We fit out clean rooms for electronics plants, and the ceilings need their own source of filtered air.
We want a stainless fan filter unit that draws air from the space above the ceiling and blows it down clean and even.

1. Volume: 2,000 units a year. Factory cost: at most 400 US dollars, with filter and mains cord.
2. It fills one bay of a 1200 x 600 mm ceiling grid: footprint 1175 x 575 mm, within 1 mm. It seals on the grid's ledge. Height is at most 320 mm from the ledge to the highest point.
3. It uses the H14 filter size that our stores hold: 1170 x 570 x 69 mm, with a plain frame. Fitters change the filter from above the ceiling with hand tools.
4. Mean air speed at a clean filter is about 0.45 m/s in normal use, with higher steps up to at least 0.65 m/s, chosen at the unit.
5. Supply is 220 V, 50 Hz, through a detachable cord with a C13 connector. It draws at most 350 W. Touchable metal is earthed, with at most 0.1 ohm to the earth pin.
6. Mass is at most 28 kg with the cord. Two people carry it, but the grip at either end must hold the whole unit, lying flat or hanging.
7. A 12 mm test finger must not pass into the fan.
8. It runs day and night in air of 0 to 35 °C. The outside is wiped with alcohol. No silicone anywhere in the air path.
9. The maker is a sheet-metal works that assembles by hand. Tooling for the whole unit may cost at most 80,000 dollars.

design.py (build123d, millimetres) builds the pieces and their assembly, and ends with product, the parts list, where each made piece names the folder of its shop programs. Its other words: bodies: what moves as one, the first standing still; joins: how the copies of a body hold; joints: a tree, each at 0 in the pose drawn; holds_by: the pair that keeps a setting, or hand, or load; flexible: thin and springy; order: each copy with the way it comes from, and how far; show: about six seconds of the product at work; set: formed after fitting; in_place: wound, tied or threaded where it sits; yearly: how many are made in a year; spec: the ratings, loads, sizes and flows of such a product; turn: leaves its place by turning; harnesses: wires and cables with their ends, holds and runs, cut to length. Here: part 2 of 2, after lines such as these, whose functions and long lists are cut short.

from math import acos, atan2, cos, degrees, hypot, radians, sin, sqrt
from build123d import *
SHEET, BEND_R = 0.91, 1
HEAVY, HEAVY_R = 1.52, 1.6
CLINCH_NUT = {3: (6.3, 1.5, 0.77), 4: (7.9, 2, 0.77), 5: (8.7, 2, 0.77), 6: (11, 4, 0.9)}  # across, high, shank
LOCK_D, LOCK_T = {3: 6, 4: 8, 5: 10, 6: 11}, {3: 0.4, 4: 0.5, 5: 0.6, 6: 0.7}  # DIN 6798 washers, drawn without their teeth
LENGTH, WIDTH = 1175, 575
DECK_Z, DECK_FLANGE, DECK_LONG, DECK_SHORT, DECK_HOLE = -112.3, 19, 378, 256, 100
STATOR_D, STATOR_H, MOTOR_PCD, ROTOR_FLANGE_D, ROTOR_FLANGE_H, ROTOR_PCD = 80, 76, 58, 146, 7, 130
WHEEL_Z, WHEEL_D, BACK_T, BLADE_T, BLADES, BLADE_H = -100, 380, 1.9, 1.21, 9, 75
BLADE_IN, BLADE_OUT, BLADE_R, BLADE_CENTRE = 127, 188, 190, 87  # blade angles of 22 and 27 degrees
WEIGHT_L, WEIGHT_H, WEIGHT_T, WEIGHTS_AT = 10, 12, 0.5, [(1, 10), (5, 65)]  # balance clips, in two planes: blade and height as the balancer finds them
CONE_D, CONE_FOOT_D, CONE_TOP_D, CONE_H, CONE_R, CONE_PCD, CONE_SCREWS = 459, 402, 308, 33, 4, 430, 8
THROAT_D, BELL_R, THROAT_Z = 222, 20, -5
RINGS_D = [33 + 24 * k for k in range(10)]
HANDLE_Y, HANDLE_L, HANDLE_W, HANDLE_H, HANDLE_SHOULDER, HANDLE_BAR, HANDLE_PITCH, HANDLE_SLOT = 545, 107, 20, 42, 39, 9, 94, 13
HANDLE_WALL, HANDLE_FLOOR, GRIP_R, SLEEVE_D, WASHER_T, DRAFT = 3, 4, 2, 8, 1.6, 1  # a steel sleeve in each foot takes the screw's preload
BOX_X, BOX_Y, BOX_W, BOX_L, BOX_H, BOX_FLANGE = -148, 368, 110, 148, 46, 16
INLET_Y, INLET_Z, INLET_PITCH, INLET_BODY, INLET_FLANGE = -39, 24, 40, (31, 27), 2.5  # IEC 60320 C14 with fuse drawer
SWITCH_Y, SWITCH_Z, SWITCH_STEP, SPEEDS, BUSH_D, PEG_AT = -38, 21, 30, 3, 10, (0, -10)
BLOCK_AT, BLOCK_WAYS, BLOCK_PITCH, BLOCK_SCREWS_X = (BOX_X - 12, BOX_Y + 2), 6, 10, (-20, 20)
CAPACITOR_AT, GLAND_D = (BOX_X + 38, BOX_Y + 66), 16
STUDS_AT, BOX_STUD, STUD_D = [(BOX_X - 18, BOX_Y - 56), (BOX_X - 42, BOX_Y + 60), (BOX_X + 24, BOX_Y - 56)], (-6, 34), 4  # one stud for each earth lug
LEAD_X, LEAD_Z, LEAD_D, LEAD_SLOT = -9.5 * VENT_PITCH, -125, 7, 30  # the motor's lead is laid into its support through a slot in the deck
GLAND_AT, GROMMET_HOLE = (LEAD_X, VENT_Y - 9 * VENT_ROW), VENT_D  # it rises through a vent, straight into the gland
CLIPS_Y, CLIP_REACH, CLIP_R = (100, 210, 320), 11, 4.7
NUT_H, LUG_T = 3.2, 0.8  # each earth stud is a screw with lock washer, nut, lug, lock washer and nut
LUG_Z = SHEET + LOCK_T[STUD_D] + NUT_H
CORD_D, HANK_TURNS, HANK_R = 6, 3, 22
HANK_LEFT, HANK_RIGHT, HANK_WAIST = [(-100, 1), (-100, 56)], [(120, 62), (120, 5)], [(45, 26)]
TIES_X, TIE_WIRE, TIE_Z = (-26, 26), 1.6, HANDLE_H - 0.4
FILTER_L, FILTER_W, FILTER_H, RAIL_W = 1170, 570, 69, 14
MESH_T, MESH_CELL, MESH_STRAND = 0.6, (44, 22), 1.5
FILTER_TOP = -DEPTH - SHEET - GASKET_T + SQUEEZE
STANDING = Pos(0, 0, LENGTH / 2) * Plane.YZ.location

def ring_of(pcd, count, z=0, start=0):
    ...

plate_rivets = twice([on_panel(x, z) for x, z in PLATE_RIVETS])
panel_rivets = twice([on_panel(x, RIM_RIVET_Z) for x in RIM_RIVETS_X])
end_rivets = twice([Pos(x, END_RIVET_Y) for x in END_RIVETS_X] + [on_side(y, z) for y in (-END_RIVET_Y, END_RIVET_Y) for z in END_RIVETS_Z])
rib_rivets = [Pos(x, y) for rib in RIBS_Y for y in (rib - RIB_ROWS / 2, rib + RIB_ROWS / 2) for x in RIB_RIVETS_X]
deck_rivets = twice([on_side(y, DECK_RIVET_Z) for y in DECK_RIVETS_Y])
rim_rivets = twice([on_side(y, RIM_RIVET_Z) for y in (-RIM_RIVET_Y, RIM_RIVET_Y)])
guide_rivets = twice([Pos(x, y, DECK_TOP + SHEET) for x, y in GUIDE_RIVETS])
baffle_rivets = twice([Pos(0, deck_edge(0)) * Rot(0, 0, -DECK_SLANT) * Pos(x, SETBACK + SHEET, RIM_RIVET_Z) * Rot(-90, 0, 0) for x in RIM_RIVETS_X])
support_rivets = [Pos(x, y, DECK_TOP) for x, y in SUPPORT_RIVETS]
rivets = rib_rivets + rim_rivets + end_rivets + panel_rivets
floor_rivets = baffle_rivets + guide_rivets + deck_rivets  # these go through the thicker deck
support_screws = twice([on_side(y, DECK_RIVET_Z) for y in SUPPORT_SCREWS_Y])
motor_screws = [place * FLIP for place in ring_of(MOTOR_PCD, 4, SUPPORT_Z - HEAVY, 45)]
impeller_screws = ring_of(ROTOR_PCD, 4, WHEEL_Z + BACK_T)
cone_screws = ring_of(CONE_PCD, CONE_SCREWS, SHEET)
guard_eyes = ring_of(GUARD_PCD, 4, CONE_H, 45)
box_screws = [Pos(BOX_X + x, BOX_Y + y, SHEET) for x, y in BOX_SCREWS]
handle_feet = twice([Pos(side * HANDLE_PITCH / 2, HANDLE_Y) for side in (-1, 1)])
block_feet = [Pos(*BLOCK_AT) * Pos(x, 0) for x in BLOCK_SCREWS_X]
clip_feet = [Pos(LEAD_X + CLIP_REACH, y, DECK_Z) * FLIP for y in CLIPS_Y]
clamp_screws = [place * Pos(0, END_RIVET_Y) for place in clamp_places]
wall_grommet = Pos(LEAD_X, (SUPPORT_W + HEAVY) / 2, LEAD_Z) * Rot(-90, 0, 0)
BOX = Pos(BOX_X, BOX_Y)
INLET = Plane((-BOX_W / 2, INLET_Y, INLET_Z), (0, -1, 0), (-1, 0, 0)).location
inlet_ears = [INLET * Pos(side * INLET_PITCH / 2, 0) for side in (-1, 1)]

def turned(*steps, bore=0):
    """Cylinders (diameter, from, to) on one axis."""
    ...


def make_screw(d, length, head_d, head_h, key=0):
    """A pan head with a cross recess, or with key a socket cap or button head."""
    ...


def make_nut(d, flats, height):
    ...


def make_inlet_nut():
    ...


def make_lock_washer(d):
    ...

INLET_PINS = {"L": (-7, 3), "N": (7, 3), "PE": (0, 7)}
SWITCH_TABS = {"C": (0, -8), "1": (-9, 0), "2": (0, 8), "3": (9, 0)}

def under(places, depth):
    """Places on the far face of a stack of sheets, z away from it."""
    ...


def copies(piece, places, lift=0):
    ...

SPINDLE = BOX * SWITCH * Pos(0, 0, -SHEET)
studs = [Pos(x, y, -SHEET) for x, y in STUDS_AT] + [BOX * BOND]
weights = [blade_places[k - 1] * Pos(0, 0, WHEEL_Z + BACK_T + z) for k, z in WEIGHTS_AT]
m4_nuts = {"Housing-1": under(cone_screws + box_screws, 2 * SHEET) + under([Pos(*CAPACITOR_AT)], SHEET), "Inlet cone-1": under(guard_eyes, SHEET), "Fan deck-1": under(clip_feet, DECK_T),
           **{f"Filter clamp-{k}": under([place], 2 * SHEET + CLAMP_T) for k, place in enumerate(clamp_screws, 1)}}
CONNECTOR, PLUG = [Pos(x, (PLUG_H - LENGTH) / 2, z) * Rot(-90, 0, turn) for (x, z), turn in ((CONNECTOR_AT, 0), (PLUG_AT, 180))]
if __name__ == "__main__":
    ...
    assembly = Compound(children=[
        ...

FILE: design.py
        *copies(make_screw(4, 6, 8, 3.1), box_screws, LOCK_T[4]),  # Box screw
        Pos(*CAPACITOR_AT, 2) * make_lock_washer(4),  # Capacitor washer-1
        Pos(*CAPACITOR_AT, 2 + LOCK_T[4]) * make_screw(4, 6, 8, 3.1),  # Capacitor screw-1
        *copies(make_lock_washer(5), support_screws),  # Support washer
        *copies(make_screw(5, 8, 9.5, 2.75, key=3), support_screws, LOCK_T[5]),  # Support screw
        *copies(make_lock_washer(6), motor_screws),  # Motor washer
        *copies(make_screw(6, 12, 10, 6, key=5), motor_screws, LOCK_T[6]),  # Motor screw
        *copies(make_lock_washer(5), impeller_screws),  # Impeller washer
        *copies(make_screw(5, 10, 8.5, 5, key=4), impeller_screws, LOCK_T[5]),  # Impeller screw
        *copies(make_lock_washer(4), clip_feet, HEAVY),  # Clip washer
        *copies(make_screw(4, 6, 8, 3.1), clip_feet, HEAVY + LOCK_T[4]),  # Clip screw
        *copies(turned((SLEEVE_D, 0, HANDLE_FLOOR), bore=6.4), handle_feet),  # Handle sleeve
        *copies(turned((12, 0, WASHER_T), bore=6.4), handle_feet, HANDLE_FLOOR),  # Plain washer
        *copies(make_lock_washer(6), handle_feet, HANDLE_FLOOR + WASHER_T),  # Handle washer
        *copies(make_screw(6, 16, 10, 6, key=5), handle_feet, HANDLE_FLOOR + WASHER_T + LOCK_T[6]),  # Handle screw
        *copies(make_lock_washer(3), block_feet, 10),  # Block washer
        *copies(make_screw(3, 14, 5.6, 2.4), block_feet, 10 + LOCK_T[3]),  # Block screw
        *copies(make_screw(3, 8, 5.6, 2.4), [BOX * ear for ear in inlet_ears], INLET_FLANGE),  # Inlet screw
        *copies(make_inlet_nut(), under([BOX * ear for ear in inlet_ears], SHEET)),  # Inlet nut
        *copies(make_screw(STUD_D, 12, 8, 3.1), under(studs, 0)),  # Earth stud
        *copies(make_lock_washer(STUD_D), studs, SHEET),  # Stud washer
        *copies(make_nut(STUD_D, 7, NUT_H), studs, SHEET + LOCK_T[STUD_D]),  # Stud nut
        *copies(make_lock_washer(STUD_D), studs, LUG_Z + LUG_T),  # Earth washer
        *copies(make_nut(STUD_D, 7, NUT_H), studs, LUG_Z + LUG_T + LOCK_T[STUD_D]),  # Earth nut
        *copies(make_lock_washer(4), clamp_screws),  # Clamp washer
        *copies(make_screw(4, 10, 7.6, 2.2, key=2.5), clamp_screws, LOCK_T[4]),  # Clamp screw
    ]).locate(STANDING)


def way(x, y, z):
    return [z, x, y]


def at(x, y, z):
    return way(x, y + LENGTH / 2, z)


def spot(place, *offset):
    return at(*(place * Pos(*offset)).position)


def named(piece, last, first=1):
    return [f"{piece}-{k}" for k in range(first, last + 1)]


def put(names, source, travel=40):
    return {"put": [names] if isinstance(names, str) else names, "from": source, "travel": travel}


def fit(piece, places, first=1, travel=20):
    """Steps that bring each fastener in along its own axis."""
    steps = {}
    for k, place in enumerate(places, first):
        steps.setdefault(tuple(round(c, 4) for c in Plane(place).z_dir), []).append(f"{piece}-{k}")
    return [put(names, way(*axis), travel) for axis, names in steps.items()]


def riveted(places):
    name, row = ("Deck rivet", floor_rivets) if places[0] in floor_rivets else ("Rivet", rivets)
    return fit(name, places, row.index(places[0]) + 1)


def nuts_in(sheet):
    hosts = [host for host, places in m4_nuts.items() for _ in places]
    return [f"Clinch nut M4-{k}" for k, host in enumerate(hosts, 1) if host == sheet]


def screwed(name, places, travel=20):
    return fit(f"{name} washer", places, 1, travel) + fit(f"{name} screw", places, 1, travel)


def made(material, finish, *names):
    return {name: {"folder": name.lower().replace(" ", "_"), "material": material, "finish": finish} for name in names}


def thread(d, pitch, start, end, male=False):
    return {"male": male, "d": d, "pitch": pitch, "from": list(start), "to": list(end)}


UP, DOWN, LEFT, RIGHT, HEAD, FOOT = way(0, 0, 1), way(0, 0, -1), way(-1, 0, 0), way(1, 0, 0), way(0, 1, 0), way(0, -1, 0)
RINGS = [f"Guard ring {d}" for d in RINGS_D]
MOTOR = "external-rotor fan motor 220 V 50 Hz 1.4 A, 300 W in, 190 W out at 1350 rpm, three speeds, sealed ball bearings, thermal cut-out"
ROTARY = "rotary switch 0-1-2-3 with detents, 250 V 6 A"
STAINLESS = {"material": "stainless steel", "finish": "stainless steel"}
STANDARD = {"Rivet": "RIVET 3.2x1.82", "Deck rivet": "RIVET 3.2x2.12", "Long rivet": "RIVET 3.2x2.73", "Plate rivet": "RIVET 3.2x4.91", "Clamp screw": "ISO7380 M4x10", "Clip screw": "ISO7045 M4x6",
            "Cone screw": "ISO7045 M4x6", "Box screw": "ISO7045 M4x6", "Capacitor screw": "ISO7045 M4x6", "Guard screw": "ISO7045 M4x10", "Support screw": "ISO7380 M5x8",
            "Motor screw": "ISO4762 M6x12", "Impeller screw": "ISO4762 M5x10", "Handle screw": "ISO4762 M6x16", "Plain washer": "ISO7089 M6", "Clinch nut M6": "CLINCH M6",
            "Block screw": "ISO7045 M3x14", "Inlet screw": "ISO7045 M3x8", "Inlet nut": "ISO10511 M3", "Earth stud": "ISO7045 M4x12", "Stud nut": "ISO4032 M4", "Earth nut": "ISO4032 M4"}
LOCKED = {"Cone": 4, "Guard": 4, "Clamp": 4, "Clip": 4, "Box": 4, "Capacitor": 4, "Support": 5, "Motor": 6, "Impeller": 5, "Handle": 6, "Block": 3, "Stud": STUD_D, "Earth": STUD_D}


def inlet_tab(pin):
    return {"on": "Power inlet-1", "by": "spade 4.8", "at": spot(BOX * INLET, *INLET_PINS[pin], -21), "out": RIGHT}


def switch_tab(pin):
    return {"on": "Speed switch-1", "by": "spade 4.8", "at": spot(SPINDLE, *SWITCH_TABS[pin], -19), "out": LEFT}


def terminal(k, side):
    """Way k of the block; side -1 faces the supply, +1 the motor."""
    return {"on": "Terminal block-1", "by": "ferrule", "at": spot(Pos(*BLOCK_AT), (k - (BLOCK_WAYS - 1) / 2) * BLOCK_PITCH, 10 * side, 5), "out": way(0, side, 0)}


def earth(k, out):
    return {"on": f"Earth stud-{k}", "by": "ring M4", "at": spot(studs[k - 1], 0, 0, LUG_Z), "out": out, "row": way(*Plane(studs[k - 1]).z_dir)}


def single_wire(name, net, colour, a, b, length, after="Block screw-1"):
    return {"name": name, "after": after, "ends": {"a": a, "b": b}, "runs": [["a", length, "b"]],
            "wires": [[net, "a.1", "b.1", f"0.75 mm2 {colour}", AMPS * (net != "PE")]]}


def tied(k, n):
    """Where turn k of the cord lies under tie n."""
    return TIES_X[n - 1], (1 - k) * CORD_D - HANDLE_Y, TIE_Z + CORD_D / 2


def bight(start, corners, end, layer):
    """The length and the points of a stretch of the hank; between its ends it swings out to its own layer."""
    line = FilletPolyline(start[:2], *[(x, up - LENGTH / 2) for x, up in corners], end[:2], radius=HANK_R).wire()
    z, count = TIE_Z + (CORD_D + 0.5) * (HANK_TURNS - 0.5 - layer), round(line.length / 14)
    points = []
    for k in range(1, count):
        p, near, swing = line @ (k / count), start if 2 * k < count else end, sin(radians(min(18 * min(k, count - k), 90))) ** 2
        points.append(at(p.X, p.Y, near[2] + (z - near[2]) * swing))
    return [round(line.length) + 1, *points]


hank = ["c13", *bight(tuple(CONNECTOR.position), HANK_LEFT, tied(0, 1), 0)]
for k in range(HANK_TURNS):
    corners, end = (HANK_RIGHT + HANK_WAIST + HANK_LEFT, tied(k + 1, 1)) if k < HANK_TURNS - 1 else (HANK_RIGHT, tuple(PLUG.position))
    hank += [f"tie{k}1", TIES_X[1] - TIES_X[0], f"tie{k}2", *bight(tied(k, 2), corners, end, k + 1)]

AMPS = 1.4
CORES = [("N", "blue"), ("LOW", "white"), ("MID", "orange"), ("HIGH", "black"), ("CAP1", "brown"), ("CAP2", "red"), ("PE", "green-yellow")]
harnesses = [
    {"name": "Motor lead", "after": "Lead clip-1",
     "ends": {"motor": {"on": "Motor stator-1", "by": "lead", "at": at(-STATOR_D / 2, 0, LEAD_Z), "out": LEFT},
              "strip": {"by": "strip", "at": at(*GLAND_AT, 28), "along": UP}, "PE": earth(2, FOOT), **{CORES[k][0]: terminal(k, 1) for k in range(BLOCK_WAYS)}},
     "holds": {"gland": {"by": "Gland-1", "at": at(*GLAND_AT, 9), "along": UP},
               **{f"clip{k}": {"by": f"Lead clip-{k}", "at": spot(foot, -CLIP_REACH, 0, CLIP_R), "along": HEAD} for k, foot in enumerate(clip_feet, 1)}},
     "runs": [["motor", 195, at(LEAD_X + 45, 0, LEAD_Z), spot(wall_grommet), "clip1", 112, "clip2", 112, "clip3", 250, *[spot(Pos(*GLAND_AT, DECK_Z), 0, y, z) for y, z in ((-30, -32), (0, -4), (0, 8))], "gland", 19, "strip"],
              *[["strip", length, at(*GLAND_AT, 36), net] for (net, _), length in zip(CORES, (80, 75, 70, 70, 70, 75, 100))]],
     "cables": [{"kind": "7x0.5 cable", "d": LEAD_D, "from": "motor", "to": "strip",
                 "cores": [[net, str(k), str(k), colour, AMPS * (net != "PE")] for k, (net, colour) in enumerate(CORES, 1)]}],
     "wires": [[net, f"strip.{k}", f"{net}.1", f"0.5 mm2 {colour}", AMPS * (net != "PE")] for k, (net, colour) in enumerate(CORES, 1)]},
    single_wire("Live", "L", "brown", inlet_tab("L"), switch_tab("C"), 55, after="Knob-1"),
    # The wires between box and housing are long enough for the box to stand tipped over on its end wall, clear of terminals and studs
    single_wire("Neutral", *CORES[0], inlet_tab("N"), terminal(0, -1), 140),
    *[single_wire(f"Speed {k}", *CORES[k], switch_tab(str(k)), terminal(k, -1), 150) for k in (1, 2, 3)],
    *[single_wire(f"Capacitor lead {k - 3}", *CORES[k], {"on": "Capacitor-1", "by": "lead", "at": spot(Pos(*CAPACITOR_AT), x, -53.5, 6), "out": FOOT}, terminal(k, -1), length)
      for k, x, length in ((4, 5, 75), (5, -5, 52))],
    single_wire("Earth", *CORES[-1], inlet_tab("PE"), earth(1, RIGHT), 130),
    single_wire("Box bond", *CORES[-1], earth(4, DOWN), earth(3, HEAD), 130),
    {"name": "Mains cord", "after": "Cord connector-1",
     "ends": {"c13": {"on": "Cord connector-1", "by": "mould", "at": spot(CONNECTOR), "out": LEFT}, "plug": {"on": "Mains plug-1", "by": "mould", "at": spot(PLUG), "out": RIGHT}},
     "holds": {f"tie{k}{n}": {"by": f"Twist tie-{n}", "at": at(*tied(k, n)), "along": RIGHT} for k in range(HANK_TURNS) for n in (1, 2)},
     "runs": [{"via": [*hank, "plug"], "dressed": True}],
     "cables": [{"kind": "3x0.75 mains cord", "d": CORD_D, "from": "plug", "to": "c13",
                 "cores": [["L", "1", "1", "brown", AMPS], ["N", "2", "2", "blue", AMPS], ["PE", "3", "3", "green-yellow", 0]]}]},
]

product = {
    "name": "Stainless fan filter unit 1175 x 575",
    "yearly": 2000,
    "pieces": {
        **made("stainless steel 304", "polished stainless steel", "Housing", "End panel", "Side seat", "Filter clamp", "Control box", "Guard spoke", *RINGS),  # the wire is drawn hard, to a yield of 600 MPa
        **made("galvanised steel DX51D", "zinc steel", "Top rib", "Motor support"),
        **made("aluminium 5052-H32", "aluminium", "Fan deck", "Handle plate", "Air guide", "Baffle", "Back plate", "Shroud"),
        "Impeller blade": {"folder": "impeller_blade", "material": "aluminium 5052-H32", "finish": "aluminium", "set": True},
        **made("steel DC01", "black paint", "Inlet cone"),
        **made("PA6-GF30", "black plastic", "Handle"),
        **made("aluminium 6063-T6", "aluminium", "Side rail", "End rail"),
        **made("ABS", "grey plastic", "Frame corner"),
        **made("cast polyurethane", "white plastic", "Side potting", "End potting", "End seal", "Lip seal"),  # the seals are a gun-grade polyurethane, free of silicone
        **made("foam", "black rubber", "Side gasket", "End gasket"),  # skinned polyurethane foam with an adhesive back
        "Filter pack": {"bought": "H14 glass fibre filter media, mini-pleat pack 1140 x 540 x 50", "material": "glass fibre paper", "finish": "white plastic", "grams": 1700},
        "Face mesh": {"bought": "expanded steel mesh screen 1141 x 541, powder coated", "material": "steel", "finish": "white paint", "grams": 450},
        "Motor stator": {"bought": MOTOR, "material": "aluminium", "finish": "aluminium", "grams": 2200,
                         "threads": [thread(6, 1, p.position, p.position + (0, 0, 14)) for p in ring_of(MOTOR_PCD, 4, 0, 45)]},
        "Motor rotor": {"bought": MOTOR, "material": "steel", "finish": "zinc steel", "grams": 1200,
                        "threads": [thread(5, 0.8, p.position, p.position - (0, 0, ROTOR_FLANGE_H)) for p in ring_of(ROTOR_PCD, 4)]},
        "Power inlet": {"bought": "IEC 60320 C14 inlet 250 V 10 A with fuse T2A 5 x 20", "material": "PA6 V0", "finish": "black plastic", "grams": 18},
        "Speed switch": {"bought": ROTARY, "material": "PA6 V0", "finish": "black plastic", "grams": 20, "threads": [thread(BUSH_D, 0.75, (0, 0, 0), (0, 0, 6), True)]},
        "Switch shaft": {"bought": ROTARY, "material": "PA6 V0", "finish": "black plastic", "grams": 2},
        "Switch nut": {"bought": "panel nut M10 x 0.75", "material": "brass", "finish": "nickel", "threads": [thread(BUSH_D, 0.75, (0, 0, 0), (0, 0, 2.5))]},
        "Knob": {"bought": "push-on pointer knob 20 for a 6 mm D shaft", "material": "ABS", "finish": "black plastic", "grams": 3},
        "Terminal block": {"bought": "screw terminal block 6-way 400 V 10 A", "material": "PA6 V0", "finish": "white plastic", "grams": 20},
        "Capacitor": {"bought": "motor run capacitor 6 uF 450 V with leads", "material": "PP V0", "finish": "black plastic", "grams": 45},
        "Cord connector": {"bought": "C13 plug of a moulded cord set 250 V 10 A", "material": "PVC", "finish": "black plastic"},
        "Mains plug": {"bought": "three-pin mains plug of a moulded cord set 250 V 10 A", "material": "PVC", "finish": "black plastic"},
        "Twist tie": {"bought": "coated wire twist tie", "material": "steel", "finish": "light grey plastic"},
        **{f"{name} washer": {"bought": f"serrated lock washer for M{d}", **STAINLESS} for name, d in LOCKED.items()},
        **{f"Clinch nut M{d}": {"bought": f"hardened self-clinching nut M{d} for stainless sheet from 0.8 mm", **STAINLESS,
                               "threads": [thread(d, pitch, (0, 0, CLINCH_NUT[d][1]), (0, 0, -CLINCH_NUT[d][2]))]} for d, pitch in ((3, 0.5), (4, 0.7), (5, 0.8))},
        "Gland": {"bought": "GLAND M16", "finish": "black plastic"},
        "Gland nut": {"bought": "gland lock nut M16 x 1.5", "material": "PA6", "finish": "black plastic", "threads": [thread(GLAND_D, 1.5, (0, 0, 0), (0, 0, 5))]},
        "Deck grommet": {"bought": "grommet 7.5 x 10 for 1 mm sheet", "material": "rubber EPDM", "finish": "black rubber"},
        "Support grommet": {"bought": "grommet 7.5 x 10 for 1.5 mm sheet", "material": "rubber EPDM", "finish": "black rubber"},
        "Lead clip": {"bought": "nylon P-clip for 7 mm cable", "material": "PA6", "finish": "white plastic"},
        "Eye washer": {"bought": "large washer ISO 7093 for M4", **STAINLESS},
        "Handle sleeve": {"bought": "spacer sleeve 8 x 6.4 x 4", **STAINLESS},
        "Balance clip": {"bought": "barbed fan balancing clip, 0.2 to 3 g", "material": "spring steel", "finish": "zinc steel", "flexible": True},
        **{name: {"bought": size, "finish": "stainless steel"} for name, size in STANDARD.items()},
    },
    "bodies": {"housing": ["Housing-1"],
               "impeller": ["Motor rotor-1", "Back plate-1", "Shroud-1", *named("Impeller blade", BLADES), *named("Impeller screw", 4), *named("Impeller washer", 4), *named("Balance clip", 2)],
               "knob": ["Switch shaft-1", "Knob-1"]},
    "joins": [
        *[[seat, "Housing-1", "weld"] for seat in named("Side seat", 2)],  # spot welds
        *[[f"{ring}-1", spoke, "weld"] for ring in RINGS for spoke in named("Guard spoke", 2)], [*named("Guard spoke", 2), "weld"],  # resistance welds; each ring is also butt welded shut
        *[[blade, disc, "stake"] for blade in named("Impeller blade", BLADES) for disc in ("Back plate-1", "Shroud-1")],
        *[[nut, "Housing-1", "press"] for nut in named("Clinch nut M3", 2)],  # all clinch nuts: the sheet flows into a knurled undercut
        *[[nut, "Motor support-1", "press"] for nut in named("Clinch nut M5", 6)],
        *[[nut, sheet, "press"] for sheet in m4_nuts for nut in nuts_in(sheet)],
        *[[f"Clinch nut M6-{k}", f"Handle plate-{(k + 1) // 2}", "press"] for k in (1, 2, 3, 4)],
        ["Knob-1", "Switch shaft-1", "press"],  # the flat turns it, and a spring clip in the knob grips
        *[[f"End seal-{k}", part, "glue"] for k in (1, 2) for part in ("Housing-1", f"End panel-{k}")],
        *[[f"Lip seal-{k}", part, "glue"] for k in (1, 2) for part in ("Housing-1", f"Side seat-{k}")],
        *[[f"Balance clip-{k}", f"Impeller blade-{blade}", "clamp"] for k, (blade, _) in enumerate(WEIGHTS_AT, 1)],
        *[[tie, "Handle-2", "tie"] for tie in named("Twist tie", 2)],
        ["Deck grommet-1", "Baffle-1", "snap"], ["Support grommet-1", "Motor support-1", "snap"],
        *[[f"Frame corner-{k}", rail, "glue"] for k, end, side in ((1, 1, 2), (2, 1, 1), (3, 2, 1), (4, 2, 2)) for rail in (f"End rail-{end}", f"Side rail-{side}")],
        *[[f"{kind} potting-{k}", part, "glue"] for kind in ("Side", "End") for k in (1, 2) for part in (f"{kind} rail-{k}", "Filter pack-1", *named("Face mesh", 2))],  # cast into the resin
        *[[f"{kind} gasket-{k}", f"{kind} rail-{rail}", "glue"] for kind, rails in (("Side", (1, 2, 2, 1)), ("End", (2, 1, 2, 1))) for k, rail in enumerate(rails, 1)],
        *[[f"Side gasket-{side}", f"End gasket-{end}", "glue"] for face in ((1, 2), (3, 4)) for side in face for end in face],
    ],
    "joints": [{"name": "fan", "type": "hinge", "on": "housing", "moves": "impeller", "at": at(0, 0, WHEEL_Z), "axis": DOWN},
               {"name": "speed", "type": "hinge", "on": "housing", "moves": "knob", "at": spot(SPINDLE), "axis": LEFT, "range": [0, SPEEDS * SWITCH_STEP],
                "holds_by": ["Speed switch-1", "Switch shaft-1"]}],
    "order": [
        {"put": ["Housing-1"]}, put(named("Clinch nut M3", 2) + nuts_in("Housing-1"), DOWN), put(named("Side seat", 2), DOWN),
        put(named("Earth stud", 3), DOWN), put(named("Stud washer", 3), UP), put(named("Stud nut", 3), UP), put("Gland-1", UP), put("Gland nut-1", DOWN),
        *[{"put": [rib], "path": [way(0, 0, -20), way(0, LENGTH, 0)]} for rib in named("Top rib", 4)], *riveted(rib_rivets),
        {"group": "deck", "steps": [
            {"put": ["Fan deck-1"]}, put(nuts_in("Fan deck-1"), UP),
            {"group": "support", "steps": [{"put": ["Motor support-1"]}, *fit("Clinch nut M5", under(support_screws, 0)), put("Support grommet-1", HEAD, 20)]},
            put("@support", DOWN), *fit("Long rivet", support_rivets), put(named("Baffle", 2), UP), *riveted(baffle_rivets),
            put(named("Air guide", 2), UP), *riveted(guide_rivets), put("Deck grommet-1", DOWN)]},
        {"put": ["@deck"], "path": [way(0, 0, -10), way(0, LENGTH + 20, 0)]},  # the walls are still free to spring apart
        *riveted(deck_rivets), *riveted(rim_rivets), *screwed("Support", support_screws),  # a 3.4 drill is run through rivet holes that the bends leave out of line
        put(["Terminal block-1", "Capacitor-1"], UP), *screwed("Capacitor", [Pos(*CAPACITOR_AT)]), *screwed("Block", block_feet),
        {"group": "fan", "steps": [  # wheel and motor are balanced as one, in two planes to G6.3, and are not parted again
            {"put": ["Motor stator-1", "Motor rotor-1"]},
            {"group": "impeller", "steps": [{"put": ["Back plate-1"]}, put(named("Impeller blade", BLADES), UP), put("Shroud-1", UP)]},
            put("@impeller", UP, 60), *screwed("Impeller", impeller_screws, 120),
            *fit("Balance clip", [place * Rot(0, 0, degrees(WEIGHT_L / BLADE_R) / 2) * Rot(90, 0, 0) for place in weights], travel=12)]},
        put("@fan", UP, 160), *screwed("Motor", motor_screws), put(named("Lead clip", len(CLIPS_Y)), DOWN), *screwed("Clip", clip_feet),
        *[step for k, end in ((1, HEAD), (2, FOOT)) for step in (
            {"group": f"plate {k}", "steps": [{"put": [f"Handle plate-{k}"]}, put(named("Clinch nut M6", 2 * k, 2 * k - 1), DOWN)]}, put(f"@plate {k}", end, 100))],
        put(named("Handle", 2), UP), put(named("Handle sleeve", 4), UP, 60), put(named("Plain washer", 4), UP, 60), *screwed("Handle", handle_feet, 60),
        {"put": named("End seal", 2), "in_place": "poured"},  # run from a gun
        put("End panel-1", HEAD), put("End panel-2", FOOT), *riveted(end_rivets + panel_rivets), *fit("Plate rivet", plate_rivets),
        {"put": named("Lip seal", 2), "in_place": "poured"},
        {"group": "guard", "steps": [{"put": ["Guard spoke-1"]}, put("Guard spoke-2", FOOT), put([f"{ring}-1" for ring in RINGS], UP)]},
        {"group": "cone", "steps": [{"put": ["Inlet cone-1"]}, put(nuts_in("Inlet cone-1"), DOWN)]},
        put("@cone", UP), *screwed("Cone", cone_screws), put("@guard", UP), put(named("Eye washer", 4), UP), *screwed("Guard", guard_eyes),  # washers on bare pads earth cone and guard
        {"group": "box", "steps": [
            {"put": ["Control box-1"]}, put("Earth stud-4", RIGHT), *[put(f"{part}-4", LEFT, 15) for part in ("Stud washer", "Stud nut", "Earth washer", "Earth nut")],
            put("Power inlet-1", LEFT), put(named("Inlet screw", 2), LEFT), put(named("Inlet nut", 2), RIGHT, 25),
            {"put": ["Speed switch-1", "Switch shaft-1"], "path": [way(-20, 0, 0), way(0, 0, -50)]}, put("Switch nut-1", RIGHT), put("Knob-1", RIGHT)]},
        put(named("Earth washer", 3), UP), put(named("Earth nut", 3), UP),  # the box stands on its end wall while it is wired, and is then tipped shut
        {**put("@box", UP, 60), "turn": {"at": spot(BOX, 0, -BOX_L / 2), "axis": RIGHT, "angle": 90}}, *screwed("Box", box_screws, 60),
        {"group": "filter", "steps": [
            {"put": ["End rail-1"]}, put("Frame corner-1", LEFT), put("Frame corner-2", RIGHT), put(named("Side rail", 2), HEAD),
            put(named("Face mesh", 2), HEAD, LENGTH), {"put": ["End potting-1"], "in_place": "poured"}, put("Filter pack-1", HEAD, LENGTH),
            {"group": "last rail", "steps": [{"put": ["End rail-2"]}, put("Frame corner-3", RIGHT), put("Frame corner-4", LEFT)]}, put("@last rail", HEAD),
            *[{"put": [resin], "in_place": "poured"} for resin in ("End potting-2", *named("Side potting", 2))],
            *[put(named(f"{kind} gasket", last, last - 1), face) for last, face in ((2, UP), (4, DOWN)) for kind in ("Side", "End")]]},
        put("@filter", DOWN),
        *[step for k, end in enumerate((HEAD, HEAD, FOOT, FOOT), 1) for step in (
            {"group": f"clamp {k}", "steps": [{"put": [f"Filter clamp-{k}"]}, put(nuts_in(f"Filter clamp-{k}"), DOWN)]}, put(f"@clamp {k}", end, 20))],
        *screwed("Clamp", clamp_screws), put("Mains plug-1", UP), put("Cord connector-1", UP),
        {"put": named("Twist tie", 2), "in_place": "tied"},
    ],
    "harnesses": harnesses,
    "show": [{"move": {"speed": SWITCH_STEP}, "seconds": 0.6}, {"move": {"fan": 360}, "seconds": 1.5, "steady": True},
             {"move": {"speed": SPEEDS * SWITCH_STEP, "fan": 720}, "seconds": 1, "steady": True}, {"move": {"fan": 2520}, "seconds": 3, "steady": True}],
    "spec": {"volts": 220, "watts": 300, "rpm": 1350, "grams": 27000, "size": [None, WIDTH, LENGTH],  # watts drawn at top speed, for the rated output of 190
             "range_c": [0, 40], "bar": 0.004, "meets": ["air"],
             "wetted": [f"{piece}-1" for piece in ("Guard spoke", "Inlet cone", "Shroud", "Impeller blade", "Back plate", "Motor rotor", "Motor stator", "Housing", "End panel", "End seal", "Top rib", "Handle plate",
                                                   "Air guide", "Fan deck", "Baffle", "Motor support", "Side gasket", "Side rail", "Side potting", "Filter pack", "Face mesh")],
             "mates": [["Side seat-1", "FFU"], ["Power inlet-1", "IEC 60320 C14", spot(BOX * INLET, 0, 4, INLET_FLANGE), LEFT]],
             "flows": [{"of": "air", "bar": 0.004, "in": at(0, THROAT_D / 3, CONE_H / 2), "out": at(MESH_CELL[0] / 2, 0, FILTER_TOP - FILTER_H + 5)}],
             "loads": [{"on": "Handle-1", "newtons": 300, "way": HEAD}, {"on": "Handle-2", "newtons": 300, "way": UP}]},  # the whole unit on one handle
}
